# Suction pool cleaner

## Who and why
Owners of home pools want the floor and walls swept without a robot's price, cable or electronics. This cleaner runs on the suction of the pool's own filter pump. We sell it online, so the buyer unpacks it, fits it and repairs it alone.

## Goals
- Sweep a 50 m² floor in a 4-hour pump run, and climb walls.
- Lift sand, grit and small leaves, with nothing to empty in the head.
- Get away from corners and ladders by itself.
- Settle foot down after being dropped in.
- Keep working when the foot seals on a smooth patch.

## Water and loads
- 70 L/min, suction up to 0.39 bar, depth to 3 m.
- Chlorinated water and full sun.
- Lifted out by its hose, full of water: 100 N along the hose's end.
- In use the hose pulls or pushes with about 10 N from any side, and must not wind up.

## Must fit
- Bought corrugated pool hose: 32 mm bore, 39 mm over the ribs.

## Size, packing, returns
- Head at most 2 kg.
- Head and loose accessories, without hose sections, in a carton of 600 x 480 x 400 mm.
- Survives a 0.8 m drop in that carton.
- Set up, and wearing parts changed, by hand without tools.

## Business
- 40,000 a year.
- Shop price 179 euros; made and packed for 28 euros or less.
- The maker is a plastics moulder with hand assembly. Its moulds have no unscrewing cores, and nothing is machined after moulding.

## Design

## What 70 L/min can do

The pump offers 0.39 bar x 70 L/min = 45 W at most. It must move the head, hold it down and carry debris. The hose is the only supply and the only tether, so there are no cables.

| Drive | At the brief's limits | Verdict |
|---|---|---|
| Turbine, gears, wheels | Six blades in a 32 mm bore stand 8 mm apart at mid blade (π x 16 / 6). Leaves wrap there, and shafts and gears need sealing from sand | More pieces and seals to pay for, though not costed |
| Rigid flap on a pivot | 0.039 MPa x 804 mm² = 31 N on the pivot at each closing, in sandy water | Pivot wears |
| Soft diaphragm that opens and collapses | One moulding, no pivot | Chosen |

Each collapse checks the water column, and the jerk steps the head forward. I expect about six beats a second and 5 m/min, both to be tested.

## A 45 degree tube in a 400 mm carton

The flow tube runs 413 mm from its datum, 38 mm above the floor, to the adaptor's end. Upright, it would stand 451 mm high and miss the carton. Laid to 20 degrees, it and the disc would take about 610 mm of length. At 45 degrees the head measures about 521 x 430 x 344 mm. The deflector, a hoop 289 mm across and 66 mm deep that turns on the hose and rolls along walls and ladders, unclips and stands beside the cage.

## Holding on to floor and wall

A soft finned disc, 430 mm across, turns freely round the foot. Every 100 Pa of suction inside its 148 mm radius gives 6.9 N of grip (0.0688 m² x 100 Pa); a 300 mm disc would give half. The hose's 10 N acts at worst 0.57 m from the far edge of that circle, so holding the head down takes 10 x 0.57 / 0.148 = 39 N, or about 560 Pa. Whether the soft disc keeps that is to be tested. The 36 fins stand 27 mm high, with leading edges near 45 degrees to ride over ledges. Four slits let the rim fold up a wall.

Water enters through seven channels in the 8 mm sole, about 1,120 mm² in all, at up to 1.0 m/s. If the sole is blocked, two 22 x 5 mm vents under the tail would carry the full flow at 5.3 m/s. Their sharp edges narrow the stream to about 0.6 of the opening, so that would cost ½ x 1000 x (5.3 / 0.6)² = 39,000 Pa, or 0.39 bar. That is all the pump has, so the flow drops. The price is a steady bypass: vents and disc groove take perhaps a third of the flow once the disc is drawn down.

## The diaphragm and its two pipes

At rest the waist is a slot of 34.6 x 6 mm, 200 mm². There 70 L/min runs at 5.8 m/s and costs ½ x 1000 x 5.8² = 0.17 bar, which leaves suction for hose and foot. The walls are 1.8 mm on the flats and 1.2 mm in the folds, where they bend most.

Suction must also reach the outside of the waist to pull it open. An inner pipe carries the flow and an outer pipe surrounds it. The gap between them narrows to about 3 mm near the top, where about 250 mm² stays open between three guides. The ring that clamps the inner pipe leaves about 155 mm².

A split compression ring holds the inner pipe at its length. The outer pipe's cone seats on that ring while its flange is still over 1 mm off the inner body, so screwing it home always clamps. An O-ring, squeezed 23%, seals the joint wherever it stops.

## Letting the hose turn

With 10 N sideways where the hose leaves its cuff, the bush in the nut carries 17 N and the nose's journal 7 N. At a friction of 0.2 the torque is 0.2 x (17 x 0.019 + 7 x 0.021) = 0.1 N m. One newton at a hose bend 100 mm off the axis supplies that.

The 100 N lift goes this way:

- **Cuff and adaptor:** two round 5 mm lugs bear on the cuff at 50 N / 7.8 mm² = 6.4 MPa over their projected width, and at more where they first touch the straight slots.
- **Adaptor and pipe:** if the cone's wedge slips, a latch holds on a barb of 6.5 x 0.72 mm, at 21 MPa.
- **Thrust bearing:** 12 acetal balls take 8.3 N each.
- **Nut and body:** about 200 N of hand tightening (3 N m at a friction of 0.25) adds to the lift. Two hooks carry 150 N each on 15 mm², 10 MPa.

## Inside threads without unscrewing cores

A full inside thread can't leave a straight core. Both inside threads are therefore interrupted: two 120 degree teeth for the nut and three 52 degree teeth for the outer pipe. Two cores meet at the teeth. The body's own core must pull out along the tube, so the nut's teeth sit in a separate insert that snaps into the collar.

## Landing on its foot

A foam float of about 42 cm³ lies high in the bumper and gives 0.4 N of lift. An 86 g steel bar lies 110 mm lower and behind. Zinc would need a casting die and a coating; standard stainless flat bar needs only a saw and a tumbler. The balance between float and bar is narrow and has to be tested.

## Pieces, materials, processes

At 40,000 a year moulds pay back, and coloured plastic needs no paint. Snaps, threads and stretched rubber replace screws.

| Pieces | Material | Process and what it asks |
|---|---|---|
| Body | ASA, for sun | Moulded; halves draw sideways along the louvres, one core along the tube |
| Thread insert, inner body, outer pipe, hand nut, adaptor, four covers | ASA | Moulded; 0.6 degree draft, slides for nut and cover notches |
| Nose, inner pipe, deflector | PP | Moulded; the nose must not scuff on ASA |
| Disc, footpad | TPU | Moulded; footpad stretched over the body's foot |
| Diaphragm | TPE | Moulded; stripped off two cores that meet away from the folds |
| Swivel bush, hose cuff | HDPE | Moulded |
| Races, ball cage, retaining and compression rings, thrust washer | Acetal | Moulded rings |
| Float | Closed-cell polyethylene foam | Foamed in a mould |
| Counterweight | Stainless steel 316 | Sawn from 31.75 x 9.525 mm bar, tumbled |
| Hose 32/39, two O-rings 46 x 1.5, 12 balls of 4 mm | HDPE, EPDM, acetal | Bought |

## Building it and taking it apart

1. Snap the insert into the body. Shut weight and float between their covers, then stretch on the footpad.
2. Join diaphragm, retaining ring and inner pipe.
3. Clip the thrust bearing together. Slide it, nut, bush and washer on the outer pipe.
4. Put one O-ring on the inner body and one on the outer pipe's foot. Join inner body and nose, feed in the diaphragm unit, push on the compression ring and screw in the outer pipe.
5. Screw this cassette into the body by its nut.
6. Stretch on the disc. Push on the adaptor, twist on the hose, which is welded into its cuff, and clip on the deflector. Its 33 mm mouth springs over the 39 mm hose.

To change a diaphragm, the owner twists off the hose, undoes the nut, unscrews the outer pipe and pulls the compression ring by its ears. Disc and footpad stretch off.

## Check against the brief

| Target | Verdict |
|---|---|
| 50 m² in 4 h | To be tested; 5 m/min x 0.43 m passes over 516 m², but the path is random |
| Climbs walls; leaves corners | To be tested |
| Sand, grit, leaves | To be tested; there is no basket to empty; the rim lies on the floor and the dome is 4.4 mm high at 90 mm radius, so larger grit must lift the disc or enter by its holes |
| Settles foot down | To be tested; narrow balance, and foam shrinks a little at 3 m, so every piece's weight and lift under water must first be summed |
| Works with foot sealed | To be tested; full flow would take 0.39 bar at the vents and 0.17 at the waist, 0.56 in all, so at most 70 x √(0.39 / 0.56) = 58 L/min flows, less with the hose's own loss, and the diaphragm must still beat on that |
| 70 L/min, 0.39 bar | To be tested with a full hose; the waist takes 0.17 bar |
| 100 N lift | To be tested; 21 MPa at the latch barb is the highest mean bearing stress worked here, and the soft hold of footpad and disc isn't worked |
| Hose must not wind up | To be tested; needs 0.1 N m |
| Sun and chlorine | To be tested; acetal in chlorine and the diaphragm's folds are the doubts, and the PP and HDPE outside must be UV-stabilised grades, which aren't specified yet |
| Hose 32/39 | Met at nominal size: the cuff's socket is 39.2 mm wide, its bore 32 mm; the hose's tolerance must be had from its maker |
| 2 kg | To be tested; a sister model's head weighs 1.6 kg |
| Carton | Met: 521 x 430 x 344 mm in 600 x 480 x 400 mm, deflector beside the cage |
| 0.8 m drop | To be tested; stopped in 20 mm, 40 g on average puts 34 N on the weight's covers, and springy packing peaks at about twice that; the packing isn't in the model yet |
| No tools | To be tested; the joints that the owner opens are laid out for bare hands, but the forces aren't known |
| 40,000 a year | Not shown; moulded pieces, one sawn bar, bought hose, seals and balls suit it, but cycle times, cavities and assembly time must be worked out |
| No unscrewing cores, no later machining | Met: both inside threads are interrupted for straight cores, and only the bought bar is sawn |
| 28 euros | Not costed; served by the single-moulding drive, snap joints, sawn bar and unpainted plastic, but pieces, moulds, assembly and packing must be priced before release |

design.py (build123d, millimetres) builds the pieces and their assembly, and ends with product, the parts list, where each made piece names the folder of its shop programs. Its other words: bodies: what moves as one, the first standing still; joins: how the copies of a body hold; joints: a tree, each at 0 in the pose drawn; holds_by: the pair that keeps a setting, or hand, or load; flexible: thin and springy; order: each copy with the way it comes from, and how far; show: about six seconds of the product at work; comes_out: pulls right out; limbs: a latch, tab or flap that bends as part of its piece; yearly: how many are made in a year; spec: the ratings, loads, sizes and flows of such a product; turn: leaves its place by turning. Part 1 of 2:

FILE: design.py
"""Diaphragm suction pool cleaner: finned disc, footpad, louvred body, swivelling cassette, hose and deflector."""
import functools
import math

from build123d import *


DRAFT, SHUT_OFF_DRAFT = 0.6, 3
PLAY, NIP, GATE_FLAT = 0.25, 0.03, 0.45

# Disc
DISC_R, DISC_BORE_R, SHEET = 215, 52, 3
HUB_R, HUB_BOTTOM, HUB_TOP = 67, 8.3, 11.3
STEP_R, STEP_Z, FLAT_R, VALLEY_R, HEEL_R = 90, 8.4, 148, 169, 194
FINS, FIN_ROOT_R, FIN_HEIGHT, FIN_TIP = 36, 164, 27, 3
FIN_BASE_T, FIN_TIP_T, TONGUE_W, VALLEY_W = 4, 2.2, 8, 4
HOLE_GROUPS, HOLE_D, BIG_HOLE_D, BIG_HOLE_R = 6, 6, 10, 82
MIDDLE_ROW, SIDE_ROW, SIDE_ROW_ANGLE, SLIT_W = (95, 118, 142), (98, 123), 15, 1
SLIT_ANGLES, SCORE_DEPTH = (15, 45, 195, 225), 0.5
HUB_RAMP_R, HUB_RAMP_Z, DOME_Z = 64.5, 5.5, 4.4
DISC_TURN = 13

# Footpad: an octagon with a stepped tail, stretched over the body's foot plate
PAD_HALF = [(25, -66), (64, -27), (64, 25), (45, 50), (38, 52), (30, 68)]
PAD_BOTTOM, PAD_TOP, PAD_EDGE, PAD_WALL, PAD_LIP = 24.4, 33, 3.6, 2.4, 10
NECK_R, NECK_BORE_R, GROOVE_TOP, GROOVE_LIP_R = 51, 48.6, 11.9, 54
SOLE_R, SOLE_FLAT_R, SOLE_T, SOLE_TAIL = 62, 56, 8, 57
SOLE_SLOTS, SOLE_SLOT_PITCH, SOLE_SLOT_W, REAR_SLOT_W = 6, 45, 16, 46
TAB_Y, TAB_W, TAB_T = 18, 17, 2.4
VENT_X, VENT_Z, VENT_W, VENT_H = 13, 20.5, 22, 5
PLATE_Z, PLATE_T = 28.7, 4.2

# Flow tube: it leans back over the disc's axis; sizes that end in _S are stations along it
LEAN, TUBE_Z = 45, 38
TUBE = Pos(0, 0, TUBE_Z) * Rot(LEAN - 90, 0, 0)

# Body: side view as (y, z)
WALL, CAGE_HALF, WEB_T, CELL_R = 2, 37, 2, 0.7
LOUVRES, LOUVRE_Z, LOUVRE_PITCH = 5, 59, 28
BUMPER_CENTRE, BUMPER_R, CURL_Z, CURL_Y, CURL_R = (119, 18), 181, 41.5, -43.5, 7
RIB_FOOT, RIB_CROWN, RIB_HEAD, RIB_TOP_W, RIB_COVE = (-58, 52), (-18, 149), (54, 193.5), 2.6, [(1.6, 5), (2.2, 7.3), (4, 9)]  # the cove as (half width, depth)
EJECTOR_D, EJECTOR_PROUD = 2.8, 0.5
BADGE_Y, BADGE_L, BADGE_W, BADGE_H = 92, 25, 48, 0.8
KEEL_HEEL, KEEL_CORNER, KEEL_TIP, KEEL_R = (44, 34.5), (199, 41), (208, 165), 102
TOP_S, NOTCH_Z, PARTITION = 192, 145.5, [(126, 59), (143, 87)]
WEB_GAP_FRONT, WEB_GAP_REAR, CATCH = 40, 30, 0.8
SIDE_Y = (-75, -45, -10, 30, 80, 125, 165, 215)
SIDE_X = {20: (17.5, 21.5, 24, 25, 25, 23, 19, 11), 60: (18, 23, 27.5, 30.3, 31, 27.5, 22, 12.5),
          115: (19, 25.5, 30.3, 33, 34.8, 33.2, 27.3, 14.5), 170: (20, 27, 31.8, 34.3, 35.8, 35.5, 29.8, 15),
          225: (20, 27, 32, 34.6, 36, 35.8, 30.5, 15)}
SOCKET_FOOT_S, SOCKET_S, SOCKET_R, LOUVRE_BORE_R = -42, 18, 24.3, 27.7
COLLAR_S, COLLAR_R, WINDOW_S, WINDOW_W, WINDOW_H = 156, 32.8, 163.5, 14, 4.6
COLLAR_TOP_S = TOP_S + 0.5
INSERT_S, INSERT_R, COLLAR_BORE_R, ARM_W, ARM_ROOT, ARM_FILLET, HOOK_R = 178, 30.7, 29.6, 13, 2.3, 4, 31.8

# Yellow covers, with the float and the counterweight behind them
COVER_T, COVER_GAP, FLOAT_NIP, WEIGHT_NIP = 1.8, 0.15, 3, 2
LEG_PAST, BARB_L = 6, 1
# Legs: their width and thickness, the play of their barbs, and where the lower and the upper one stand on each side
FLOAT_LEGS = {"wide": 8, "thick": 2, "play": 0.2, 1: (56, 74), -1: (68, 86)}
WEIGHT_LEGS = {"wide": 15, "thick": 3, "play": 0.2, 1: (139.5, 171), -1: (155.7, 154)}
FLOAT_HALF, FLOAT_GAP, FLOAT_EDGE = 33.2, 2.3, 2.5
WEIGHT_W, WEIGHT_H, WEIGHT_L, WEIGHT_Y, WEIGHT_MITRE = 31.75, 9.525, 35.5, 155.3, 32
SEAT_X, SEAT_PITCH, SEAT_T, SEAT_WEDGE, BRACE_T = 12.5, 8, 1.5, 6, 2

# Moulded trapezoid threads, Tr 58 x 3 on the nut and Tr 42 x 3 on the outer pipe; each starts on +Y
THREAD_PITCH, THREAD_TURNS, THREAD_DEPTH, THREAD_FLANK, TOOTH_T, FLANK_GAP = 3, 2, 1.3, 15, 1.35, 0.02
NUT_THREAD_R, NUT_THREAD_S, PIPE_THREAD_R, PIPE_THREAD_S = 29, 181.7, 21, 140.6
# The inside threads are interrupted, so that two straight cores form them
INSERT_TEETH, INSERT_TOOTH_SPAN, BARREL_TEETH, BARREL_TOOTH_SPAN = (90, 270), 120, (90, 210, 330), 52

# Cassette
NOSE_S, NOSE_R, NOSE_BORE_R, FLARE_S, BULGE_S, BULGE_R = -2, 21, 18.5, 19, 54, 27.2
JOINT_S, JOINT_R = 76, 26.6
SPIGOT_S, SPIGOT_R, SPIGOT_STEP_S, SPIGOT_STEP, SPIGOT_PLAY = 58, 24.5, 64, 0.3, 0.1
NOSE_SEAL_S, PIPE_SEAL_S, O_RING_D, CORD, GLAND_W, GLAND_DEPTH = 61, 152.5, 46, 1.5, 2.1, 1.15  # squeezed 23%
BARREL_R, BARREL_BORE_R, BAND_S, BAND_R, BARREL_TOP_S, COUNTERBORE_S = 26, 22.2, 134, 26.6, 156, 148.6
BARBS, BARB_S, BARB_PITCH, BARB_W, BARB_H, BARB_OUT, CASSETTE_TURN = 3, 67, 7.5, 3, 3.4, 0.7, -62
FLANGE_R, FLANGE_T, FLANGE_SLOPE, PIPE_R, SHANK_R = 25.2, 1.8, 8, 18.2, 19.3
TAPER_S, TAPER_R, TAPER_ANGLE, PIPE_END_S = 358, 18.8, 1, 408  # the cone of a 38 mm pool hose
PIPE_WAIST_S, PIPE_BORE_R, PIPE_MOUTH_R, GUIDES, GUIDE_L, GUIDE_T = 350, 15.75, 16.3, 3, 30, 1.2
JOURNAL_R, BUSH_S, BUSH_L, BUSH_T, BUSH_RIM_R, BUSH_RIM_T = 19, 250, 12, 1.2, 20.7, 1.2
WASHER_S, WASHER_T, WASHER_R, WASHER_SPLIT, EAR_W, WASHER_EAR_H = 262.3, 2.4, 20.3, 2, 5, 9
CONE_S, CONE_R, CONE_END_R, CONE_ANGLE = 139, 19, 17.65, 27
INNER_S, INNER_END_S, INNER_R, INNER_T, RIDGE_S, RIDGE_R, INNER_BEAD = 114, 405, 14, 1.25, 130, 15.6, 0.3
INNER_NECK_S, INNER_NECK_R, INNER_WAIST_S, INNER_BORE_R = 250, 12.8, 320, 10.8
TOOTH_S, RIB_PITCH, RIB_CREST, RIB_R, RAMP = 141, 4, 1.2, 14.5, 30
WEDGE_S, WEDGE_L, WEDGE_R, WEDGE_SPLIT, WEDGE_EAR_S, WEDGE_EAR_R = 135, 12, 16, 2.4, 166, 16.7
WEDGE_FINS, WEDGE_FIN_PITCH, WEDGE_FIN_T, WEDGE_FIN_R = 7, 55, 2, 19.3
LEDGE_R, LEDGE_T, LEDGE_SPAN = 16.2, 2, 58
RACE_S, RACE_T, RACE_R, GUARD_R, GUARD_BEAD, GUARD_PLAY, CAGE_R, CAGE_T = 159.5, 2.6, 26.3, 27.7, 0.5, 0.3, 25.7, 1.6
BALLS, BALL_D, BALL_CIRCLE_R, BALL_Z = 12, 4, 22.6, 4
NUT_S = RACE_S + 2 * BALL_Z + 0.2  # the swivel has 0.6 of end play
NUT_BORE_R, GRIP_R, GRIP_S, SHOULDER_S, SHOULDER_R = 26.1, 33.6, 208, 228.5, 27.5
RUN_OUT_S, NUT_POCKET_S = 189.7, 214.5
NUT_NECK_S, NUT_NECK_R, NUT_LIP_S, NUT_LIP_R, NUT_END_S = 232, 21.5, 264, 23, 267.5
DIMPLES, DIMPLE_S, DIMPLE_R, DIMPLE_TILT, NUT_TURN = 6, 209.5, 13, 23, 22

# Diaphragm: its bore as (station, half width, half height), and the wall at its folds and on its flats
THROAT = [(12, 14.7, 14.5), (36, 16.6, 8.4), (62, 17.3, 3), (88, 16.6, 8.4), (112, 14.2, 14)]
SKIN = [(2.2, 2.2), (1.5, 2), (1.2, 1.8), (1.5, 2), (2.2, 2.2)]
MOUTH_T, MOUTH_R, CUFFS_R, OUTLET_GRIP = 4, 20.8, 17.3, 0.3
SEALS, SEAL_S, SEAL_PITCH, SEAL_R = 3, 2, 4, 19.3
STIFFENERS, STIFFENER_PITCH, STIFFENER_T, STIFFENER_S = 5, 4.8, 2, 80
RING_S, RING_L, RING_BORE_R, RING_R = 120, 6, 16.3, 18.2
LIP_LIFT = 9

# Twist lock, hose and deflector
ADAPTOR_S, ADAPTOR_END_S, ADAPTOR_R = 381, 413, 20.4
KEY_S, KEY_L, KEY_W, KEY_R, CATCH_SLACK, TAKE_UP = 385, 5.5, 3, 19.05, 0.3, 3
LATCH_W, LATCH_L, LATCH_SLIT, CATCH_W = 16, 15, 1.5, 6.5
CLICK_S, CLICK_L, CLICK_H, CLICK_RAMP, LAND_S = 391.5, 6, 0.7, 35, 406
LUG_S, LUG_D, LUG_R, LUG_ANGLE, TWIST, CUFF_TURN = 401.5, 5, 22.2, 17, 40, -68
CUFF_S, CUFF_R, BEAD_S, BEAD_R, CUFF_END_S, HOSE_S = 391, 22.6, 417, 24.7, 431, 416
HOSE_BORE_R, HOSE_ROOT_R, HOSE_R, HOSE_PITCH, HOSE_RIB = 16, 17.4, 19.6, 5, 3.4  # 32/39 pool hose
# The hose as (pitches, degrees of bend, heading); only the first 230 mm of its metre are drawn
HOSE_RUN = [(2, 0, 0), (2, 5, -108), (10, 0, 0), (32, 57, -146)]
CLIP_FOOT, CLIP_TOP, CLIP_BORE_R, CLIP_WALL, CLIP_GAP, CLIP_BEAD_Z = 1, 48, 19.9, 2.8, 110, 25
CLIP_LIP_L, CLIP_FLARE = 7, 25
SPOKES, SPOKE_T, SPOKE_RIB_T, DEFLECTOR_TURN = 3, 2.6, 2.2, 17
SPOKE_ARCH = [(21, 44), (72, 37.5), (110, 18), (138, -15.5)]
SPOKE_PLAN = [(18, 7), (60, 10.5), (100, 17), (126, 22)]
SPOKE_RIB = [(22, 6), (30, 25), (52, 33), (85, 26.5), (113, 13)]
HOOP_R, HOOP_Z, HOOP_W, HOOP_T, HOOP_TILT, SPOKE_FLARE = 140, -14.5, 10, 3.8, 34, 14

TAN_DRAFT = math.tan(math.radians(DRAFT))
LOUVRE_LEVELS = [LOUVRE_Z + k * LOUVRE_PITCH for k in range(LOUVRES)]
WEIGHT_Z = LOUVRE_Z + LOUVRE_PITCH / 2
PIPE_TURN = CUFF_TURN + LUG_ANGLE
MIN_Z = (Align.CENTER, Align.CENTER, Align.MIN)


def polar(r, degrees):
    return r * math.cos(math.radians(degrees)), r * math.sin(math.radians(degrees))


def on_tube(s, up=0):
    """The (y, z) of a point at station s, up from the tube's axis toward the bumper."""
    point = (TUBE * Pos(0, -up, s)).position
    return point.Y, point.Z


def outline(points, plane=Plane.XZ):
    """A closed sketch through the points; a point in a list of its own is the middle of an arc."""
    with BuildSketch(plane) as sketch:
        with BuildLine():
            ring = [*points, points[0]]
            for k, (a, b) in enumerate(zip(ring, ring[1:])):
                if isinstance(b, list):
                    ThreePointArc(a, b[0], ring[k + 2])
                elif not isinstance(a, list):
                    Line(a, b)
        make_face()
    return sketch.sketch


def shrunk(face, by):
    return Face(face.outer_wire().offset_2d(-by, kind=Kind.INTERSECTION))


def rounded(face, r):
    return Face(shrunk(face, r).outer_wire().offset_2d(r))


def tan(degrees):
    return math.tan(math.radians(degrees))


def sector(inner, outer, span):
    """Part of a ring, centred on +X."""
    return outline([polar(inner, -span / 2), polar(outer, -span / 2), [(outer, 0)], polar(outer, span / 2), polar(inner, span / 2), [(inner, 0)]], Plane.XY)


def helical_tooth(major, root, crest, level, start, span):
    """A length of right-hand thread between two radii; it starts at that level and angle, and is TOOTH_T thick at half the outside thread's depth."""
    half = lambda r: TOOTH_T / 2 + (r - major + THREAD_DEPTH / 2) * math.copysign(tan(THREAD_FLANK), root - crest)
    section = outline([(root, -half(root)), (crest, -half(crest)), (crest, half(crest)), (root, half(root))])
    with BuildPart() as tooth:
        with BuildLine() as path:
            Helix(THREAD_PITCH, THREAD_PITCH * span / 360, major)
        sweep(section, path.line, is_frenet=True)
    return tooth.part.moved(Pos(0, 0, level) * Rot(0, 0, start))


def outside_thread(major, level):
    return [helical_tooth(major, major - THREAD_DEPTH - 0.3, major, level + k * THREAD_PITCH / 2, 90 + 180 * k, 180) for k in range(2 * THREAD_TURNS)]


def tooth_levels(level, turn, angles):
    """Where inside teeth at those angles bear on the second turn of an outside thread that is turned so far against them."""
    return [level + TOOTH_T + FLANK_GAP + THREAD_PITCH * (1 + (angle - turn - 90) / 360) for angle in angles]


def inside_thread(major, levels, angles, span):
    return [helical_tooth(major, major + 2 * PLAY, major - THREAD_DEPTH + PLAY, level - THREAD_PITCH * span / 720, angle - span / 2, span) for level, angle in zip(levels, angles)]


INSERT_LEVELS = tooth_levels(NUT_THREAD_S, NUT_TURN, INSERT_TEETH)
BARREL_LEVELS = tooth_levels(PIPE_THREAD_S, PIPE_TURN - CASSETTE_TURN, BARREL_TEETH)


def make_disc():
    tip = (DISC_R - FIN_TIP, FIN_HEIGHT - FIN_TIP)
    at_tip = lambda degrees: tuple(a + b for a, b in zip(tip, polar(FIN_TIP, degrees)))
    with BuildPart() as fin:
        extrude(outline([(FIN_ROOT_R - 3, 1.5), (HEEL_R - 1, 1.5), [(204.5, 10.5)], at_tip(-25), [at_tip(45)], at_tip(118), [(188, 14.5)]]), FIN_BASE_T, both=True)
        wedge = [(-FIN_BASE_T / 2, 0), (FIN_BASE_T / 2, 0), (FIN_TIP_T / 2, FIN_HEIGHT + 1), (-FIN_TIP_T / 2, FIN_HEIGHT + 1)]
        extrude(outline(wedge, Plane.YZ), DISC_R + 1, dir=(1, 0, 0), mode=Mode.INTERSECT)
    with BuildSketch() as plan:
        pitch, rim = 360 / FINS, []
        tongue, valley = math.degrees(TONGUE_W / 2 / HEEL_R), math.degrees(VALLEY_W / 2 / VALLEY_R)
        for k in range(FINS):
            a, b = k * pitch, (k + 0.5) * pitch
            rim += [polar(HEEL_R - 1, a - tongue), [polar(HEEL_R + 0.5, a)], polar(HEEL_R - 1, a + tongue), polar(VALLEY_R + 1, b - valley), [polar(VALLEY_R, b)], polar(VALLEY_R + 1, b + valley)]
        add(outline(rim, Plane.XY))
        for r in MIDDLE_ROW:
            with PolarLocations(r, HOLE_GROUPS):
                Circle(HOLE_D / 2, mode=Mode.SUBTRACT)
        for r in SIDE_ROW:
            with PolarLocations(r, 2 * HOLE_GROUPS, SIDE_ROW_ANGLE):
                Circle(HOLE_D / 2, mode=Mode.SUBTRACT)
        with PolarLocations(BIG_HOLE_R, HOLE_GROUPS, 180 / HOLE_GROUPS):
            Circle(BIG_HOLE_D / 2, mode=Mode.SUBTRACT)
        # Slits let the rim fold up a wall
        with Locations(*[Rot(0, 0, angle) * Pos(SIDE_ROW[-1], 0) for angle in SLIT_ANGLES]):
            Rectangle(HEEL_R - SIDE_ROW[-1], SLIT_W, align=(Align.MIN, Align.CENTER), mode=Mode.SUBTRACT)
    with BuildPart() as score:
        floor = [(STEP_R, STEP_Z - SCORE_DEPTH), (FLAT_R, SHEET - SCORE_DEPTH), (HEEL_R, SHEET - SCORE_DEPTH)]
        extrude(outline(floor + [(HEEL_R, HUB_TOP), (STEP_R, HUB_TOP)]), SLIT_W / 2, both=True)
        split(bisect_by=Plane.YZ.offset(SIDE_ROW[-1]))
    with BuildPart() as disc:
        top = [(HEEL_R + 2, SHEET), (FLAT_R, SHEET), (STEP_R, STEP_Z), (STEP_R - 0.6, STEP_Z + 0.6), (HUB_R + 1, HUB_TOP - 1.3), [(HUB_R, HUB_TOP - 0.4)], (HUB_R - 1.5, HUB_TOP), (DISC_BORE_R, HUB_TOP)]
        # The dome underneath leads debris to the sole's channels; a ring ramp blends it into the sole, and stiffens the hub that keeps the head upright
        under = [(DISC_BORE_R, HUB_BOTTOM), (SOLE_R + 1.5, HUB_BOTTOM), (HUB_RAMP_R, HUB_RAMP_Z), (STEP_R, DOME_Z), (FLAT_R, 0), (HEEL_R + 2, 0)]
        revolve(outline(top + under), Axis.Z)
        extrude(plan.sketch, FIN_HEIGHT, both=True, mode=Mode.INTERSECT)
        with Locations(*[Rot(0, 0, angle) for angle in range(SIDE_ROW_ANGLE, 360, 2 * SIDE_ROW_ANGLE) if angle not in SLIT_ANGLES]):
            add(score.part, mode=Mode.SUBTRACT)
        with PolarLocations(0, FINS):
            add(fin.part)
    return disc.part


def pad_plan(inset=0):
    face = outline(PAD_HALF + [(-x, y) for x, y in PAD_HALF[::-1]], Plane.XY).face()
    return shrunk(face, inset) if inset else face


def foot_plate():
    """The body's foot, thickest on the parting for its draft."""
    with BuildPart() as plate:
        extrude(Pos(0, 0, PLATE_Z) * pad_plan(PAD_WALL), PLATE_T, both=True)
        reach = PAD_HALF[1][0]
        thin = PLATE_T / 2 - reach * TAN_DRAFT
        section = [(0, PLATE_T / 2), (reach, thin), (reach, -thin), (0, -PLATE_T / 2), (-reach, -thin), (-reach, thin)]
        extrude(outline([(x, PLATE_Z + z) for x, z in section]), 2 * reach, both=True, mode=Mode.INTERSECT)
        front, back, lean = PAD_HALF[0][1] + PAD_WALL, PAD_HALF[-1][1] - PAD_WALL, reach * TAN_DRAFT
        ends = [(0, front), (reach, front + lean), (reach, back - lean), (0, back), (-reach, back - lean), (-reach, front + lean)]
        extrude(outline(ends, Plane.XY), PAD_TOP, dir=(0, 0, 1), mode=Mode.INTERSECT)
    return plate.part


def make_footpad():
    side = PAD_HALF[1][0]
    with BuildPart() as sole:
        revolve(outline([(NECK_BORE_R, 0), (SOLE_FLAT_R, 0), (SOLE_R, SOLE_T - 1.5), (SOLE_R, SOLE_T), (NECK_R, SOLE_T), (NECK_R, GROOVE_TOP), (GROOVE_LIP_R, GROOVE_TOP),
                         (GROOVE_LIP_R, GROOVE_TOP + 0.8), [(NECK_R + 1.2, GROOVE_TOP + 4)], (NECK_R, PAD_BOTTOM - 2), (NECK_R, PAD_BOTTOM + 1), (NECK_BORE_R, PAD_BOTTOM + 1)]), Axis.Z)
        with Locations((0, SOLE_TAIL, 0)):
            Box(2 * SOLE_R, SOLE_R, 3 * SOLE_T, align=(Align.CENTER, Align.MIN, Align.CENTER), mode=Mode.SUBTRACT)
        # Debris comes in through channels that take the sole's whole height
        first = -90 - SOLE_SLOT_PITCH * (SOLE_SLOTS - 1) / 2
        for angle, width in [(first + k * SOLE_SLOT_PITCH, SOLE_SLOT_W) for k in range(SOLE_SLOTS)] + [(90, REAR_SLOT_W)]:
            slot = outline([(-width / 2 - 1, -1), (width / 2 + 1, -1), (width / 2 - 1, SOLE_T), (1 - width / 2, SOLE_T)], Plane.YZ)
            extrude(Rot(0, 0, angle) * slot, SOLE_R + 5, dir=(*polar(1, angle), 0), mode=Mode.SUBTRACT)
        # Two vents under the tail keep the diaphragm beating when the sole is blocked
        with Locations((VENT_X, 0, VENT_Z), (-VENT_X, 0, VENT_Z)):
            Box(VENT_W, SOLE_R, VENT_H, align=(Align.CENTER, Align.MIN, Align.CENTER), mode=Mode.SUBTRACT)
    with BuildPart() as pad:
        with BuildSketch(Plane.XY.offset(PAD_BOTTOM)) as plan:
            add(pad_plan())
            fillet([v for v in plan.vertices() if abs(v.X) != PAD_HALF[4][0]], PAD_EDGE + 1.4)
        extrude(amount=PAD_TOP - PAD_BOTTOM)
        fillet(pad.faces().sort_by(Axis.Z)[-1].edges(), PAD_EDGE)
        fillet(pad.faces().sort_by(Axis.Z)[0].edges(), PAD_EDGE - 1)
        add(foot_plate(), mode=Mode.SUBTRACT)
        extrude(Pos(0, 0, PLATE_Z) * pad_plan(PAD_LIP), PAD_TOP, dir=(0, 0, 1), mode=Mode.SUBTRACT)
        Cylinder(NECK_BORE_R, 2 * PLATE_Z, mode=Mode.SUBTRACT)
        add(sole.part)
        # Two tabs keep the disc's hub down
        with Locations(*[(way * (side - 0.6 - TAB_T / 2), TAB_Y, GROOVE_TOP) for way in (1, -1)]):
            Box(TAB_T, TAB_W, PAD_BOTTOM + 2.2 - GROOVE_TOP, align=MIN_Z)
    return pad.part


@functools.cache
def cage_sides():
    """The lens that crowns the cage's flanks and the covers."""
    sections = []
    for z, row in SIDE_X.items():
        with BuildSketch(Plane.XY.offset(z)) as section:
            with BuildLine():
                right = Spline(*zip(row, SIDE_Y))
                left = Spline([(-x, y) for x, y in zip(row, SIDE_Y)])
                Line(right @ 0, left @ 0)
                Line(right @ 1, left @ 1)
            make_face()
        sections.append(section.sketch.face())
    with BuildPart() as lens:
        loft(sections)
    return lens.part


def on_bumper(degrees, r=BUMPER_R):
    return tuple(a + b for a, b in zip(BUMPER_CENTRE, polar(r, degrees)))


@functools.cache
def cage_outline(eased=False):
    """Bumper, top wall, notch and keel, seen from the side."""
    peak = Edge.make_circle(BUMPER_R, Plane(origin=BUMPER_CENTRE), 60, 120).find_intersection_points(Edge.make_line(on_tube(TOP_S), on_tube(TOP_S, 60)))[0]
    chin = on_bumper(180 - math.degrees(math.asin((CURL_Z + 2 - BUMPER_CENTRE[1]) / BUMPER_R)))
    notch = on_tube(TOP_S, (NOTCH_Z - on_tube(TOP_S)[1]) / math.cos(math.radians(LEAN)))
    heel = KEEL_HEEL[0]
    with BuildSketch() as side:
        add(outline([(CURL_Y, PAD_BOTTOM - 4), (heel, PAD_BOTTOM - 4), KEEL_HEEL, KEEL_CORNER, KEEL_TIP, notch, (peak.X, peak.Y), [on_bumper(130)], chin, (CURL_Y, CURL_Z - 2)], Plane.XY))
        fillet(side.vertices().sort_by_distance((*chin, 0))[0], CURL_R)
        fillet(side.vertices().sort_by_distance((*KEEL_CORNER, 0))[0], KEEL_R)
        if eased:
            fillet([side.vertices().sort_by_distance((*p, 0))[0] for p in ((CURL_Y, CURL_Z - 2), KEEL_HEEL, notch, (peak.X, peak.Y), KEEL_TIP)], 1.2)
    return side.sketch.face()


@functools.cache
def cage_cells():
    """The openings between the cage's walls, as they are at its widest."""
    with BuildSketch() as cells:
        add(shrunk(cage_outline(), WALL + CAGE_HALF * TAN_DRAFT))
        with Locations(*[(0, z) for z in LOUVRE_LEVELS[:-1]]):
            Rectangle(4 * BUMPER_R, WALL, mode=Mode.SUBTRACT)
        with Locations((on_tube(TOP_S)[0] + 10, LOUVRE_LEVELS[-1])):
            Rectangle(2 * BUMPER_R, WALL, align=(Align.MAX, Align.CENTER), mode=Mode.SUBTRACT)
        (y0, z0), (y1, z1) = PARTITION
        add(outline([(y0 - 1.3, z0), (y0 + 1.3, z0), (y1 + 1.3, z1), (y1 - 1.3, z1)], Plane.XY), mode=Mode.SUBTRACT)
    return [rounded(face, CELL_R) for face in cells.sketch.faces()]


def cell_at(y, z):
    return next(face for face in cage_cells() if face.is_inside((y, z, 0)))


def float_cell():
    return cell_at(FLOAT_LEGS[1][1], LOUVRE_LEVELS[-1] + 10)


def weight_cell():
    return cell_at(WEIGHT_Y, WEIGHT_Z)


def upright(face, x=0, way=1):
    """A side-view face stood up at x, looking along way."""
    placed = Plane.YZ.offset(x) * face
    return placed if placed.normal_at().X * way > 0 else -placed


def bore_r(s):
    return NOSE_R + PLAY + (s - NOSE_S) * TAN_DRAFT


def drafted(r, length):
    """The radius that a core of radius r has grown to after that length."""
    return r + length * TAN_DRAFT


def body_bore(less=0):
    """Socket, holes in the louvres and the thread insert's seat: one core along the tube."""
    seat, ledge, mouth = INSERT_R + 0.05, INSERT_S - 0.4, TOP_S + 1
    steps = [(bore_r(SOCKET_FOOT_S), SOCKET_FOOT_S), (bore_r(SOCKET_S - 1), SOCKET_S - 1), (bore_r(SOCKET_S) + 1, SOCKET_S + 0.5), (SOCKET_R - 0.8, SOCKET_S + 4),
             (LOUVRE_BORE_R - 0.2, BULGE_S - 14), (LOUVRE_BORE_R + 1, COLLAR_S - 4), (COLLAR_BORE_R, COLLAR_S - 2), (drafted(COLLAR_BORE_R, ledge - COLLAR_S), ledge),
             (seat, ledge), (drafted(seat, mouth - INSERT_S), mouth - 1), (seat + 0.6, mouth)]
    # Two grooves in the ledge take the insert's arms, and with them the nut's torque; their mouths flare round the arms' fillets
    with BuildPart() as grooves:
        low, half, flare = WINDOW_S - WINDOW_H / 2 - 0.6, ARM_W / 2 + 0.1, ledge - ARM_FILLET
        revolve(outline([(0, low), (drafted(seat, low - ledge) - less, low), (seat - less, ledge), (0, ledge)]), Axis.Z)
        flank = [(half, low), (drafted(half, flare - low), flare), (drafted(half, flare - low) + ARM_FILLET, ledge)]
        extrude(outline(flank + [(-y, s) for y, s in flank[::-1]], Plane.YZ), CAGE_HALF, both=True, mode=Mode.INTERSECT)
    with BuildPart() as bore:
        revolve(outline([(0, SOCKET_FOOT_S), *[(r - less, s) for r, s in steps], (0, mouth)]), Axis.Z)
        add(grooves.part)
    return bore.part.moved(TUBE)


def bumper_rib():
    """A round crest on coved flanks: it rises from a point at the bumper's foot and ends in a round nose."""
    crest = Edge.make_three_point_arc(*[(0, *point) for point in (RIB_FOOT, RIB_CROWN, RIB_HEAD)])
    centre, top = crest.arc_center, RIB_TOP_W / 2
    head = Plane((0, *RIB_HEAD), (1, 0, 0), crest @ 1 - centre)
    (x0, d0), (x1, d1), (x2, d2) = RIB_COVE
    flank = [(top - 0.8, 0), [(top - 0.25, -0.22)], (top, -0.75), (x0, -d0), [(x1, -d1)], (x2, -d2), (x2, -d2 - 1)]
    mirrored = [[(-p[0][0], p[0][1])] if isinstance(p, list) else (-p[0], p[1]) for p in flank[::-1]]
    with BuildPart() as rib:
        revolve(head * outline(flank + mirrored), Axis(centre, (1, 0, 0)), math.degrees(crest.length / crest.radius) + 3)
        revolve(head * outline([(0, 0), *flank, (0, -d2 - 1)]), Axis(head.origin, head.z_dir), 180)
        with Locations(Pos(0, *BUMPER_CENTRE) * Rot(0, 90, 0)):
            Cylinder(BUMPER_R - 1, 2 * CAGE_HALF, mode=Mode.SUBTRACT)
    return rib.part


def ejector_pads(way):
    """Round pads stand proud of the flank where the open louvres meet the bumper."""
    r = drafted(EJECTOR_D / 2, CAGE_HALF - 7)
    with BuildPart() as pads:
        with BuildSketch(Plane.YZ):
            with Locations(*[on_bumper(180 - math.degrees(math.asin((z - BUMPER_CENTRE[1]) / (BUMPER_R - r - 0.2))), BUMPER_R - r - 0.2) for z in LOUVRE_LEVELS[:-1]]):
                Circle(r)
        for face in pads.pending_faces[:]:
            extrude(face, CAGE_HALF, dir=(way, 0, 0), taper=DRAFT)
        add(cage_sides().moved(Pos(way * EJECTOR_PROUD, 0, 0)), mode=Mode.INTERSECT)
    return pads.part


@functools.cache
def make_body():
    with BuildPart() as cage:
        for way in (1, -1):
            extrude(upright(cage_outline(True), 0, way), CAGE_HALF, taper=DRAFT)
        for way in (1, -1):
            extrude([upright(cell, way * CAGE_HALF, -way) for cell in cage_cells()], CAGE_HALF, taper=DRAFT, mode=Mode.SUBTRACT)
        split(bisect_by=Plane.XY.offset(PLATE_Z))
        add(cage_sides(), mode=Mode.INTERSECT)
    with BuildSketch() as web:
        add(shrunk(cage_outline(), 0.9))
        add(outline([on_tube(-70, WEB_GAP_FRONT), on_tube(-70, -WEB_GAP_REAR), on_tube(TOP_S + 9, -WEB_GAP_REAR), on_tube(TOP_S + 9, WEB_GAP_REAR), on_tube(COLLAR_S + 2, WEB_GAP_REAR), on_tube(COLLAR_S - 8, WEB_GAP_FRONT)], Plane.XY), mode=Mode.SUBTRACT)
        with Locations((0, PLATE_Z)):
            Rectangle(4 * BUMPER_R, PLATE_Z, align=(Align.CENTER, Align.MAX), mode=Mode.SUBTRACT)
        # In the two covered cells the web is only a ridge, which the covers' legs catch
        ridge = CAGE_HALF * TAN_DRAFT + CATCH
        add(shrunk(float_cell(), ridge), mode=Mode.SUBTRACT)
        # It also bears on both ends of the counterweight
        add(shrunk(weight_cell(), ridge) & Pos(WEIGHT_Y, WEIGHT_Z) * weight_section(WEIGHT_L + 0.3, LOUVRE_PITCH), mode=Mode.SUBTRACT)
    with BuildPart() as badge:
        with BuildSketch(Plane.XY.offset(LOUVRE_LEVELS[-1])):
            with Locations((0, BADGE_Y)):
                RectangleRounded(BADGE_W, BADGE_L, 3)
        extrude(amount=CAGE_HALF)
        crown = [(0, BUMPER_R + BADGE_H), (CAGE_HALF, BUMPER_R + BADGE_H - CAGE_HALF * TAN_DRAFT), (CAGE_HALF, BUMPER_R - 1.2), (-CAGE_HALF, BUMPER_R - 1.2), (-CAGE_HALF, BUMPER_R + BADGE_H - CAGE_HALF * TAN_DRAFT)]
        revolve(Pos(0, *BUMPER_CENTRE) * outline(crown), Axis((0, *BUMPER_CENTRE), (1, 0, 0)), 30, mode=Mode.INTERSECT)
    with BuildPart() as socket:
        revolve(TUBE * outline([(0, SOCKET_FOOT_S), (SOCKET_R, SOCKET_FOOT_S), (SOCKET_R, SOCKET_S - 0.3), (0, SOCKET_S + 1)]), Axis((0, 0, TUBE_Z), (0, *polar(1, LEAN))))
        split(bisect_by=Plane.XY.offset(PLATE_Z))
    with BuildPart() as collar:
        revolve(outline([(0, COLLAR_S - 2), (COLLAR_R, COLLAR_S + 0.3), (COLLAR_R, COLLAR_TOP_S), (0, COLLAR_TOP_S)]), Axis.Z)
    with BuildPart() as body:
        add([cage.part, bumper_rib(), ejector_pads(1), ejector_pads(-1), badge.part, foot_plate(), socket.part, collar.part.moved(TUBE)])
        extrude([upright(face) for face in web.sketch.faces()], WEB_T / 2, both=True)
        add(body_bore(), mode=Mode.SUBTRACT)
        # A window on each side of the collar takes a hook of the thread insert
        for way in (1, -1):
            with BuildSketch(Plane((way * COLLAR_R, *on_tube(WINDOW_S)), (0, *polar(1, LEAN - 90)), (way, 0, 0))):
                RectangleRounded(WINDOW_W, WINDOW_H, 0.4)
            extrude(amount=-4, taper=1, mode=Mode.SUBTRACT)
    return body.part


INSERT_WAIST_S = (INSERT_S + ARM_ROOT + max(INSERT_LEVELS)) / 2
INSERT_BORE = [(NUT_THREAD_R + 0.7, TOP_S), (drafted(NUT_THREAD_R + PLAY, TOP_S - INSERT_WAIST_S), TOP_S - 0.6), (NUT_THREAD_R + PLAY, INSERT_WAIST_S), (drafted(NUT_THREAD_R + PLAY, INSERT_WAIST_S - INSERT_S), INSERT_S)]


def make_thread_insert():
    """The nut seats on the collar and draws the two hooks up tight in their windows; its skirt keeps them from springing back."""
    low, high, back = WINDOW_S - WINDOW_H / 2 + 0.3, WINDOW_S + WINDOW_H / 2 - 0.05, NUT_THREAD_R - THREAD_DEPTH + PLAY
    neck, root = INSERT_R - 0.15, INSERT_S + ARM_ROOT
    with BuildPart() as arms:
        revolve(outline([(back, root - 0.6), (drafted(back, root - low), low), (neck - 0.2, low), (HOOK_R, WINDOW_S + 0.5), (HOOK_R, high), (neck, high), (neck, root), (back + 0.6, root)]), Axis.Z)
        # Fillets spread each arm's pull and the nut's torque into the thin ring
        with BuildSketch(Plane.YZ) as front:
            half = drafted(ARM_W / 2, INSERT_S - low)
            flank = [(ARM_W / 2, low), (half, INSERT_S), (half + ARM_FILLET + 0.2, INSERT_S), (half + ARM_FILLET + 0.2, root)]
            add(outline(flank + [(-y, s) for y, s in flank[::-1]], Plane.XY))
            fillet([front.vertices().sort_by_distance((way * half, INSERT_S, 0))[0] for way in (1, -1)], ARM_FILLET)
        extrude(amount=CAGE_HALF, both=True, mode=Mode.INTERSECT)
    with BuildPart() as insert:
        revolve(outline([(INSERT_R, INSERT_S), (drafted(INSERT_R, TOP_S - INSERT_S), TOP_S)] + INSERT_BORE), Axis.Z)
        # A flat keeps the gate's stub clear of the collar
        ridge = INSERT_R + 0.1 - GATE_FLAT
        flat = [(0, ridge), (ARM_W, drafted(ridge, -ARM_W)), (0, 2 * ridge), (-ARM_W, drafted(ridge, -ARM_W))]
        extrude(outline(flat, Plane.XY), TOP_S, dir=(0, 0, 1), mode=Mode.SUBTRACT)
        add([arms.part, *inside_thread(NUT_THREAD_R, INSERT_LEVELS, INSERT_TEETH, INSERT_TOOTH_SPAN)])
    return insert.part


def leg_roots(cell, ys):
    """For a cover's lower and upper leg: its origin on the cell wall and the wall's inward normal there."""
    roots = []
    for y, pick in zip(ys, (min, max)):
        hits = [(p, e) for e in cell.edges() for p in e.find_intersection_points(Edge.make_line((y, 0), (y, 2 * BUMPER_R)))]
        point, edge = pick(hits, key=lambda hit: hit[0].Y)
        along = edge.tangent_at(point)
        inward = Vector(0, -along.Y, along.X)
        roots.append(((0, point.X, point.Y), inward if (inward.Z > 0) == (pick is min) else -inward))
    return roots


def cover(cell, legs, side, nip, seat=None):
    """A crowned plate, flush with the cage's flank, on two notched legs that straddle the ridge in its cell."""
    wall = lambda x: (CAGE_HALF - x) * TAN_DRAFT + COVER_GAP
    notch, barb, tip, wide = WEB_T / 2 + 0.2, -WEB_T / 2 - legs["play"], -LEG_PAST, legs["wide"]
    back = lambda x: wall(x) + legs["thick"] + (x - notch) * 2 * TAN_DRAFT
    with BuildPart() as plate:
        extrude(upright(shrunk(cell, COVER_GAP), side * CAGE_HALF, -side), CAGE_HALF - 5, taper=DRAFT)
        add(cage_sides().moved(Pos(-side * COVER_T, 0, 0)), mode=Mode.SUBTRACT)
        if seat:
            add(seat)
        # The front corner is blunt, which leaves room for the gate's stub
        split(bisect_by=Plane((0, cell.bounding_box().min.X + nip, 0), z_dir=(0, 1, 0)))
        for origin, inward in leg_roots(cell, legs[side]):
            root = Plane(origin, inward, (side, 0, 0))
            with BuildPart(mode=Mode.PRIVATE) as leg:
                extrude(outline([(wall(CAGE_HALF) + 0.1, CAGE_HALF), (wall(notch) + 0.1, notch), (wall(0) + CATCH - 0.1, notch), (wall(0) + CATCH - 0.1, barb), (wall(0), barb), (wall(0) + 0.02, -notch - BARB_L),
                                 (wall(0) + CATCH + 0.2, tip), (back(tip), tip), (back(CAGE_HALF), CAGE_HALF)]), wide, both=True)
                flare = drafted(wide / 2, CAGE_HALF - tip)
                extrude(outline([(-wide / 2, tip), (wide / 2, tip), (flare, CAGE_HALF), (-flare, CAGE_HALF)], Plane.YZ), wide, both=True, mode=Mode.INTERSECT)
            add(leg.part.moved(root.location))
        add(cage_sides(), mode=Mode.INTERSECT)
    return plate.part


def make_right_float_cover():
    return cover(float_cell(), FLOAT_LEGS, 1, FLOAT_NIP)


def make_left_float_cover():
    return cover(float_cell(), FLOAT_LEGS, -1, FLOAT_NIP)


def weight_section(length=WEIGHT_L, height=WEIGHT_H):
    slant = height / 2 * tan(WEIGHT_MITRE)
    return outline([(-length / 2 - slant, -height / 2), (length / 2 - slant, -height / 2), (length / 2 + slant, height / 2), (slant - length / 2, height / 2)], Plane.XY).face()


def weight_cover(side):
    """Two notched ribs inside the cover bear on the counterweight's side and wedge its edges"""
    jaw = lambda x: WEIGHT_H / 2 - NIP + (WEIGHT_W / 2 - x) * tan(SEAT_WEDGE)
    notch = [(side * x, WEIGHT_Z + way * jaw(x)) for x, way in ((SEAT_X - 1, 1), (WEIGHT_W / 2, 1), (WEIGHT_W / 2, -1), (SEAT_X - 1, -1))]
    with BuildPart() as seat:
        for way in (1, -1):
            rib = Pos(WEIGHT_Y + way * SEAT_PITCH / 2, WEIGHT_Z) * Face.make_rect(SEAT_T, LOUVRE_PITCH - 2 * WALL - 1)
            extrude(upright(rib, side * CAGE_HALF, -side), CAGE_HALF - SEAT_X, taper=DRAFT)
        extrude(outline(notch), 2 * BUMPER_R, both=True, mode=Mode.SUBTRACT)
        # The right cover's legs stand at opposite corners; a brace between them takes the weight's knocks, so that the plate doesn't twist them off their ridge
        if side > 0:
            lower, upper = WEIGHT_LEGS[side]
            run = Vector(upper - lower, LOUVRE_PITCH - WALL - 2 * WEIGHT_LEGS["thick"])
            brace = Pos((lower + upper) / 2, WEIGHT_Z) * Rot(0, 0, math.degrees(math.atan2(run.Y, run.X))) * Face.make_rect(run.length + BRACE_T, BRACE_T)
            extrude(upright(brace, CAGE_HALF, -1), CAGE_HALF - WEIGHT_W / 2, taper=DRAFT)
    return cover(weight_cell(), WEIGHT_LEGS, side, WEIGHT_NIP, seat.part)


def make_right_weight_cover():
    return weight_cover(1)


def make_left_weight_cover():
    return weight_cover(-1)


def make_float():
    """Closed-cell foam high in the bumper, which with the counterweight rights the head under water"""
    with BuildSketch() as side:
        add(shrunk(float_cell(), FLOAT_GAP))
        add(outline([on_tube(COLLAR_S), on_tube(COLLAR_S, COLLAR_R), on_tube(TOP_S, COLLAR_R), on_tube(TOP_S, -COLLAR_R)], Plane.XY), mode=Mode.SUBTRACT)
    with BuildPart() as foam:
        for way in (1, -1):
            extrude(upright(rounded(side.sketch.faces().sort_by(SortBy.AREA)[-1], FLOAT_EDGE), 0, way), FLOAT_HALF, taper=1)
    return foam.part


def make_counterweight():
    """A mitred length of flat bar, low in the keel"""
    with BuildPart() as weight:
        extrude(upright(weight_section()), WEIGHT_W / 2, both=True)
    return weight.part


def beads(r, crest, stations, width):
    """Profile points of round beads that stand on the radius r, in the order of the stations."""
    return [point for s in stations for point in ((r, s - width / 2), [(crest, s)], (r, s + width / 2))]


def spigot_seat(s):
    """The nose's bore above its step, wide enough for the O-ring to pass the snap windows unharmed."""
    return drafted(SPIGOT_R + SPIGOT_STEP, s - SPIGOT_STEP_S)


NOSE_BORE = [(spigot_seat(JOINT_S) + 0.4, JOINT_S), (spigot_seat(JOINT_S), JOINT_S - 0.8), (spigot_seat(SPIGOT_STEP_S), SPIGOT_STEP_S + 0.6), (SPIGOT_R + 0.03, SPIGOT_STEP_S - 0.4), (SPIGOT_R - 0.03, SPIGOT_S),
             (SPIGOT_R - 0.3, BULGE_S - 2), (drafted(NOSE_BORE_R, FLARE_S + 3), FLARE_S + 1), (NOSE_BORE_R, NOSE_S)]
# The O-ring's counterbore, and the land of the thread
BARREL_WAIST_R = drafted(BARREL_BORE_R, SPIGOT_S - BARREL_LEVELS[1])
BARREL_BORE = [(SPIGOT_R + 0.6, BARREL_TOP_S), (SPIGOT_R + 0.03, BARREL_TOP_S - 1.2), (SPIGOT_R - 0.03, COUNTERBORE_S + 0.4), (BARREL_WAIST_R + 0.05, COUNTERBORE_S),
               (BARREL_WAIST_R, BARREL_LEVELS[1]), (BARREL_BORE_R, SPIGOT_S)]
LEDGE_ANGLES = [angle + 180 / len(BARREL_TEETH) for angle in BARREL_TEETH]
CONE_END_S = CONE_S + (CONE_R - CONE_END_R) / tan(CONE_ANGLE)
PIPE_BORE = [(PIPE_MOUTH_R, PIPE_END_S), (PIPE_BORE_R, PIPE_WAIST_S), (CONE_END_R, CONE_END_S), (CONE_R, CONE_S)]
INNER_BORE = [(INNER_NECK_R - INNER_T, INNER_END_S), (INNER_BORE_R, INNER_WAIST_S), (INNER_R - INNER_T, INNER_S)]


def gland(s):
    """Profile points of an O-ring's groove, upward; it seals in a bore of SPIGOT_R."""
    land, floor = SPIGOT_R - SPIGOT_PLAY, SPIGOT_R - GLAND_DEPTH
    return [(land, s - GLAND_W / 2 - 0.1), (floor, s - GLAND_W / 2), (floor, s + GLAND_W / 2), (land, s + GLAND_W / 2 + 0.1)]


def make_nose():
    """The inner body's lower half, which holds the diaphragm's inlet and runs in the body's socket; polypropylene slides on the ASA without scuffing."""
    journal = bore_r(FLARE_S) - PLAY
    with BuildPart() as nose:
        revolve(outline([(NOSE_R - 0.5, NOSE_S), (NOSE_R, NOSE_S + 1), (journal, FLARE_S), [(BULGE_R - 1.7, BULGE_S - 13)], (BULGE_R, BULGE_S + 5), [(BULGE_R - 0.1, BULGE_S + 13)], (JOINT_R, JOINT_S)] + NOSE_BORE), Axis.Z)
        for way in (1, -1):
            with BuildSketch(Plane.YZ.offset(way * (BULGE_R + 1))):
                with Locations((0, BARB_S)):
                    with GridLocations(BARB_PITCH, 0, BARBS, 1):
                        Rectangle(BARB_W + 1, BARB_H + 0.4)
            extrude(amount=-way * 6, taper=1, mode=Mode.SUBTRACT)
    return nose.part


def ledge_reliefs():
    """Over each ledge the bore is relieved for the finger of the core that forms it"""
    with BuildPart() as relief:
        extrude(Pos(0, 0, WEDGE_S) * sector(LEDGE_R - 2, BARREL_BORE_R, LEDGE_SPAN), COUNTERBORE_S + 1 - WEDGE_S, dir=(0, 0, 1), taper=-SHUT_OFF_DRAFT)
    return [relief.part.moved(Rot(0, 0, angle)) for angle in LEDGE_ANGLES]

def make_inner_body():
    """Six barbs hold its spigot in the nose; an O-ring below their windows seals the chamber."""
    spigot = lambda s: spigot_seat(s) - SPIGOT_PLAY
    land = SPIGOT_R - SPIGOT_PLAY
    low, high = BARB_S - BARB_H / 2, BARB_S + BARB_H / 2
    with BuildPart() as barbs:
        revolve(outline([(SPIGOT_R - 1, low), (spigot(low) - 0.1, low), (spigot(high) + BARB_OUT, high - 0.8), (spigot(high) + BARB_OUT, high), (SPIGOT_R - 1, high)]), Axis.Z)
        with BuildSketch():
            with GridLocations(0, BARB_PITCH, 1, BARBS):
                Rectangle(3 * BARREL_R, BARB_W)
        extrude(amount=JOINT_S, mode=Mode.INTERSECT)
    # The compression ring stands on three ledges, which lie between the teeth of the thread
    with BuildPart() as ledge:
        extrude(Pos(0, 0, WEDGE_S) * sector(LEDGE_R, BARREL_BORE_R, LEDGE_SPAN - 1), 3 * LEDGE_T, dir=(0, 0, -1), taper=SHUT_OFF_DRAFT)
        revolve(outline([(LEDGE_R - 1, WEDGE_S), (LEDGE_R - 1, WEDGE_S - LEDGE_T + 0.5), (BARREL_R, WEDGE_S - 3 * LEDGE_T), (BARREL_R, WEDGE_S)]), Axis.Z, mode=Mode.INTERSECT)
    with BuildPart() as barrel:
        revolve(outline([(land - 0.5, SPIGOT_S), (land, SPIGOT_S + 0.8), *gland(NOSE_SEAL_S), (land, SPIGOT_STEP_S), (spigot(SPIGOT_STEP_S), SPIGOT_STEP_S + 1), (spigot(JOINT_S), JOINT_S),
                         (BARREL_R, JOINT_S), (BARREL_R, BAND_S - 0.5), (BAND_R, BAND_S), (BAND_R, BARREL_TOP_S - 2), [(BAND_R - 0.15, BARREL_TOP_S - 0.9)], (BAND_R - 0.6, BARREL_TOP_S)] + BARREL_BORE), Axis.Z)
        add(ledge_reliefs(), mode=Mode.SUBTRACT)
        add([barbs.part, *[ledge.part.moved(Rot(0, 0, angle)) for angle in LEDGE_ANGLES]])
        add(inside_thread(PIPE_THREAD_R, BARREL_LEVELS, BARREL_TEETH, BARREL_TOOTH_SPAN))
    return barrel.part


def make_o_ring():
    with BuildPart() as ring:
        Torus((O_RING_D + CORD) / 2, CORD / 2)
    return ring.part


def taper_r(s):
    return TAPER_R - (s - TAPER_S) * tan(TAPER_ANGLE)


def flange_top(r):
    """The top of the pipe's flange is a flat cone, for draft; it also centres the lower race."""
    return RACE_S - (r - BALL_CIRCLE_R) * tan(FLANGE_SLOPE)


def make_outer_pipe():
    """Its cone seats on the compression ring while its flange is still 1 mm off the inner body; an O-ring seals the joint wherever it stops."""
    root, land, stop = PIPE_THREAD_R - THREAD_DEPTH, SPIGOT_R - SPIGOT_PLAY, WASHER_S + WASHER_T + 0.1
    lean = lambda r: (r - root) * tan(FLANGE_SLOPE)
    low, high, under = PIPE_SEAL_S - GLAND_W - 0.3, PIPE_SEAL_S + GLAND_W + 0.3, flange_top(FLANGE_R) - FLANGE_T
    foot = [(root - 0.2, CONE_S), (root, CONE_S + 0.4), (root, low - lean(land)), (land - 0.4, low), (land, low + 0.6), *gland(PIPE_SEAL_S), (land, high), (root, high + lean(land)),
            (root, under - lean(FLANGE_R)), (FLANGE_R, under), (FLANGE_R, flange_top(FLANGE_R)), (SHANK_R, flange_top(SHANK_R))]
    # A journal for the nut's bush, a seat for the thrust washer and the stop that it snaps over
    journal = [(SHANK_R, NUT_S + 1), (JOURNAL_R, NUT_NECK_S - 6), (JOURNAL_R, WASHER_S - 0.2), (PIPE_R, WASHER_S - 0.1), (PIPE_R, stop), (JOURNAL_R, stop), (JOURNAL_R, stop + 1), (PIPE_R, stop + 3)]
    cone = [(PIPE_R, TAPER_S - 1.5), (TAPER_R, TAPER_S), (taper_r(PIPE_END_S - 0.6), PIPE_END_S - 0.6), (taper_r(PIPE_END_S) - 0.5, PIPE_END_S)]
    # Three guides in the bore centre the inner pipe's free end
    with BuildPart() as guide:
        crest, start = INNER_NECK_R + 0.15, PIPE_WAIST_S - GUIDE_L
        extrude(outline([(crest, PIPE_WAIST_S), (drafted(crest, GUIDE_L * 2 / 3), start + GUIDE_L / 3), (PIPE_BORE_R + 0.6, start), (PIPE_BORE_R + 0.6, PIPE_WAIST_S)]), GUIDE_T, both=True)
        wide = drafted(GUIDE_T / 2, GUIDE_L)
        extrude(outline([(-GUIDE_T / 2, start), (GUIDE_T / 2, start), (wide, PIPE_WAIST_S), (-wide, PIPE_WAIST_S)], Plane.YZ), PIPE_R, dir=(1, 0, 0), mode=Mode.INTERSECT)
    with BuildPart() as pipe:
        revolve(outline(foot + journal + cone + PIPE_BORE), Axis.Z)
        with PolarLocations(0, GUIDES):
            add(guide.part)
        # On the cone, a key takes the twist lock's torque, and opposite it a barb takes the adaptor's latch
        for way, wide, ramp in ((1, KEY_W, 1), (-1, CATCH_W, KEY_L - 1.5)):
            top, sunk = KEY_S + KEY_L, taper_r(KEY_S + KEY_L) - 0.5
            with BuildPart(mode=Mode.PRIVATE) as boss:
                revolve(outline([(sunk, KEY_S), (KEY_R, KEY_S), (KEY_R, top - ramp), (sunk + 0.4, top), (sunk, top)]), Axis.Z)
                with Locations((way * KEY_R, 0, KEY_S)):
                    Box(KEY_R, wide, KEY_L, align=MIN_Z, mode=Mode.INTERSECT)
            add(boss.part)
        add(outside_thread(PIPE_THREAD_R, PIPE_THREAD_S))
    return pipe.part


def rib_flank(r):
    """How far from the middle of the groove between the inner pipe's two ribs their ramps lie at the radius r."""
    return (RIB_PITCH - RIB_CREST) / 2 - (RIB_R - r) / tan(RAMP)


def make_inner_pipe():
    """Carries the flow from the diaphragm to the hose; the gap round it, 3 mm or more, brings suction to the chamber"""
    rib = [(INNER_R, rib_flank(INNER_R)), (RIB_R, rib_flank(RIB_R)), (RIB_R, RIB_PITCH - rib_flank(RIB_R)), (INNER_R, RIB_PITCH - rib_flank(INNER_R))]
    ribs = [(r, s + z) for s in (TOOTH_S - RIB_PITCH, TOOTH_S) for r, z in rib]
    ridge = [(INNER_R, RIDGE_S), (RIDGE_R, RIDGE_S), (RIDGE_R, RIDGE_S + 1.2), (INNER_R, RIDGE_S + 2.5)]
    neck = [(INNER_R, BARREL_TOP_S), (INNER_NECK_R, INNER_NECK_S), (INNER_NECK_R, INNER_END_S - 1), (INNER_NECK_R - 0.4, INNER_END_S)]
    with BuildPart() as pipe:
        revolve(outline([(INNER_R - 0.4, INNER_S), (INNER_R + INNER_BEAD, RING_S - 2), (INNER_R, RING_S - 1), *ridge, *ribs, *neck] + INNER_BORE), Axis.Z)
    return pipe.part


def throat(walls):
    """The diaphragm's flattened middle: its bore, grown by those walls."""
    with BuildPart() as middle:
        for (s, wide, high), (fold, flat) in zip(THROAT, walls):
            with BuildSketch(Plane.XY.offset(s)):
                SlotOverall(2 * (wide + fold), 2 * (high + flat))
        loft()
    return middle.part


def diaphragm_skin():
    inlet, outlet, mouth, groove = THROAT[0][0], THROAT[-1][0], NOSE_S - MOUTH_T, RING_BORE_R - OUTLET_GRIP + 0.1
    seals = beads(CUFFS_R, SEAL_R, [SEAL_S + k * SEAL_PITCH for k in range(SEALS)], SEAL_PITCH - 0.4)
    with BuildPart() as skin:
        add(throat(SKIN))
        revolve(outline([(0, mouth), (MOUTH_R - 2, mouth), [(MOUTH_R - 0.6, mouth + 0.6)], (MOUTH_R, mouth + 2), (MOUTH_R, NOSE_S), (CUFFS_R, NOSE_S), *seals, (CUFFS_R, inlet + 1), (0, inlet + 1)]), Axis.Z)
        revolve(outline([(0, outlet - 2), (CUFFS_R, outlet - 2), (CUFFS_R, RING_S), (groove, RING_S), (groove, RING_S + RING_L), (CUFFS_R, RING_S + RING_L), (CUFFS_R - 0.6, RIDGE_S), (0, RIDGE_S)]), Axis.Z)
        # Ribs keep the outlet from caving in
        for k in range(STIFFENERS):
            x = (k - (STIFFENERS - 1) / 2) * STIFFENER_PITCH
            high = math.sqrt((CUFFS_R - 0.2) ** 2 - (abs(x) + STIFFENER_T / 2) ** 2)
            side = [(THROAT[2][2] + 2, STIFFENER_S), (high - 1, STIFFENER_S + 16), (high, outlet - 1)]
            extrude(outline(side + [(-y, s) for y, s in side[::-1]], Plane.YZ.offset(x)), STIFFENER_T / 2, both=True)
    return skin.part


def diaphragm_bore():
    (inlet, _, inlet_r), outlet, mouth, grip = THROAT[0], THROAT[-1][0], NOSE_S - MOUTH_T, INNER_R - OUTLET_GRIP
    with BuildPart() as bore:
        add(throat([(0, 0)] * len(THROAT)))
        revolve(outline([(0, mouth - 1), (inlet_r + 2.6, mouth - 1), (inlet_r + 2.6, mouth), (inlet_r + 0.6, NOSE_S), (inlet_r + 0.3, inlet + 0.5), (0, inlet + 0.5)]), Axis.Z)
        revolve(outline([(0, outlet - 0.5), (INNER_R + 0.3, outlet - 0.5), (grip, INNER_S + 1), (grip, RIDGE_S - 1), (grip + 1, RIDGE_S + 1), (0, RIDGE_S + 1)]), Axis.Z)
    return bore.part


def make_diaphragm():
    """The one working part: suction round its waist opens it, the rush of water shuts it. Its folds are wide and thin, and bend by 17%"""
    with BuildPart() as diaphragm:
        add(diaphragm_skin())
        add(diaphragm_bore(), mode=Mode.SUBTRACT)
    return diaphragm.part


def make_retaining_ring():
    """Once the inner pipe has stretched the diaphragm's outlet, this ring squeezes it by 0.1 behind the pipe's bead"""
    with BuildPart() as ring:
        revolve(outline([(RING_BORE_R + 0.1, 0), (RING_R, 0), (RING_R - 0.1, RING_L), (RING_BORE_R + 0.1, RING_L), (RING_BORE_R, RING_L / 2)]), Axis.Z)
    return ring.part


def blade(thick, height, reach):
    """A drafted upright slab on +X, so thick at its foot."""
    top = drafted(thick / 2, -height)
    with BuildPart() as slab:
        extrude(outline([(-thick / 2, 0), (thick / 2, 0), (top, height), (-top, height)], Plane.YZ), reach, dir=(1, 0, 0))
    return slab.part


def split_gap(wide, height, reach):
    """The drafted gap of a split ring, on -Y."""
    top = drafted(wide / 2, height)
    with BuildPart() as gap:
        extrude(outline([(-wide / 2, 0), (wide / 2, 0), (top, height), (-top, height)]), reach, dir=(0, -1, 0))
    return gap.part


def make_compression_ring():
    """A split collet on the inner body's ledges: the outer pipe's cone wedges its tooth between the inner pipe's ribs, and suction passes between its fins.
    With the outer pipe off, it is drawn over the ribs' ramps by its three ears"""
    tooth, bore, ear_h = TOOTH_S - WEDGE_S, RIB_R + 0.1, WEDGE_EAR_S - WEDGE_S
    on_cone = lambda r: (r, CONE_S - WEDGE_S + (CONE_R + NIP - r) / tan(CONE_ANGLE))
    angles = [90 + (k - WEDGE_FINS // 2) * WEDGE_FIN_PITCH for k in range(WEDGE_FINS)]
    with BuildPart() as fin:
        revolve(outline([(bore + 0.5, 0), (WEDGE_FIN_R + 0.05, 0), on_cone(WEDGE_FIN_R), on_cone(CONE_END_R - 0.4), (WEDGE_R, WEDGE_L), (bore + 0.5, WEDGE_L)]), Axis.Z)
        add(blade(WEDGE_FIN_T, WEDGE_L, CONE_R + 1), mode=Mode.INTERSECT)
    with BuildPart() as ear:
        grip = drafted(WEDGE_EAR_R, -ear_h)
        revolve(outline([(bore + 0.3, 0), (WEDGE_EAR_R, 0), (grip, ear_h - 0.4), (grip - 0.4, ear_h), (drafted(bore + 0.3, ear_h), ear_h)]), Axis.Z)
        add(blade(EAR_W, ear_h, CONE_R), mode=Mode.INTERSECT)
    with BuildPart() as ring:
        flanks = [(r, tooth + way * rib_flank(r + NIP / 2)) for r, way in ((bore, 1), (INNER_R + 0.1, 1), (INNER_R + 0.1, -1), (bore, -1))]
        revolve(outline([(bore + 0.05, 0.6), (bore + 0.4, 0), (WEDGE_R, 0), (drafted(WEDGE_R, -WEDGE_L), WEDGE_L), (bore + 0.05, WEDGE_L), *flanks]), Axis.Z)
        add(split_gap(WEDGE_SPLIT, WEDGE_L, CONE_R), mode=Mode.SUBTRACT)
        add([fin.part.moved(Rot(0, 0, angle)) for angle in angles])
        add([ear.part.moved(Rot(0, 0, angle)) for angle in angles[::WEDGE_FINS // 2]])
    return ring.part


RACE_BORE_R, RACE_RIM_Z = SHANK_R + PLAY, flange_top(RACE_R) - RACE_S


def make_lower_race():
    """The thrust bearing takes the hose's pull from the pipe's flange to the nut"""
    with BuildPart() as race:
        revolve(outline([(RACE_BORE_R, flange_top(RACE_BORE_R) - RACE_S), (RACE_R, RACE_RIM_Z), (RACE_R, RACE_T - 1), (RACE_R - 0.5, RACE_T), (RACE_BORE_R + 0.1, RACE_T)]), Axis.Z)
        with Locations((0, 0, BALL_Z + 0.1)):
            Torus(BALL_CIRCLE_R, BALL_D / 2 + 0.1, mode=Mode.SUBTRACT)
        # A flat keeps the gate's stub clear of the guard
        split(bisect_by=Plane((0, RACE_R - GATE_FLAT, 0), z_dir=(0, -1, 0)))
    return race.part
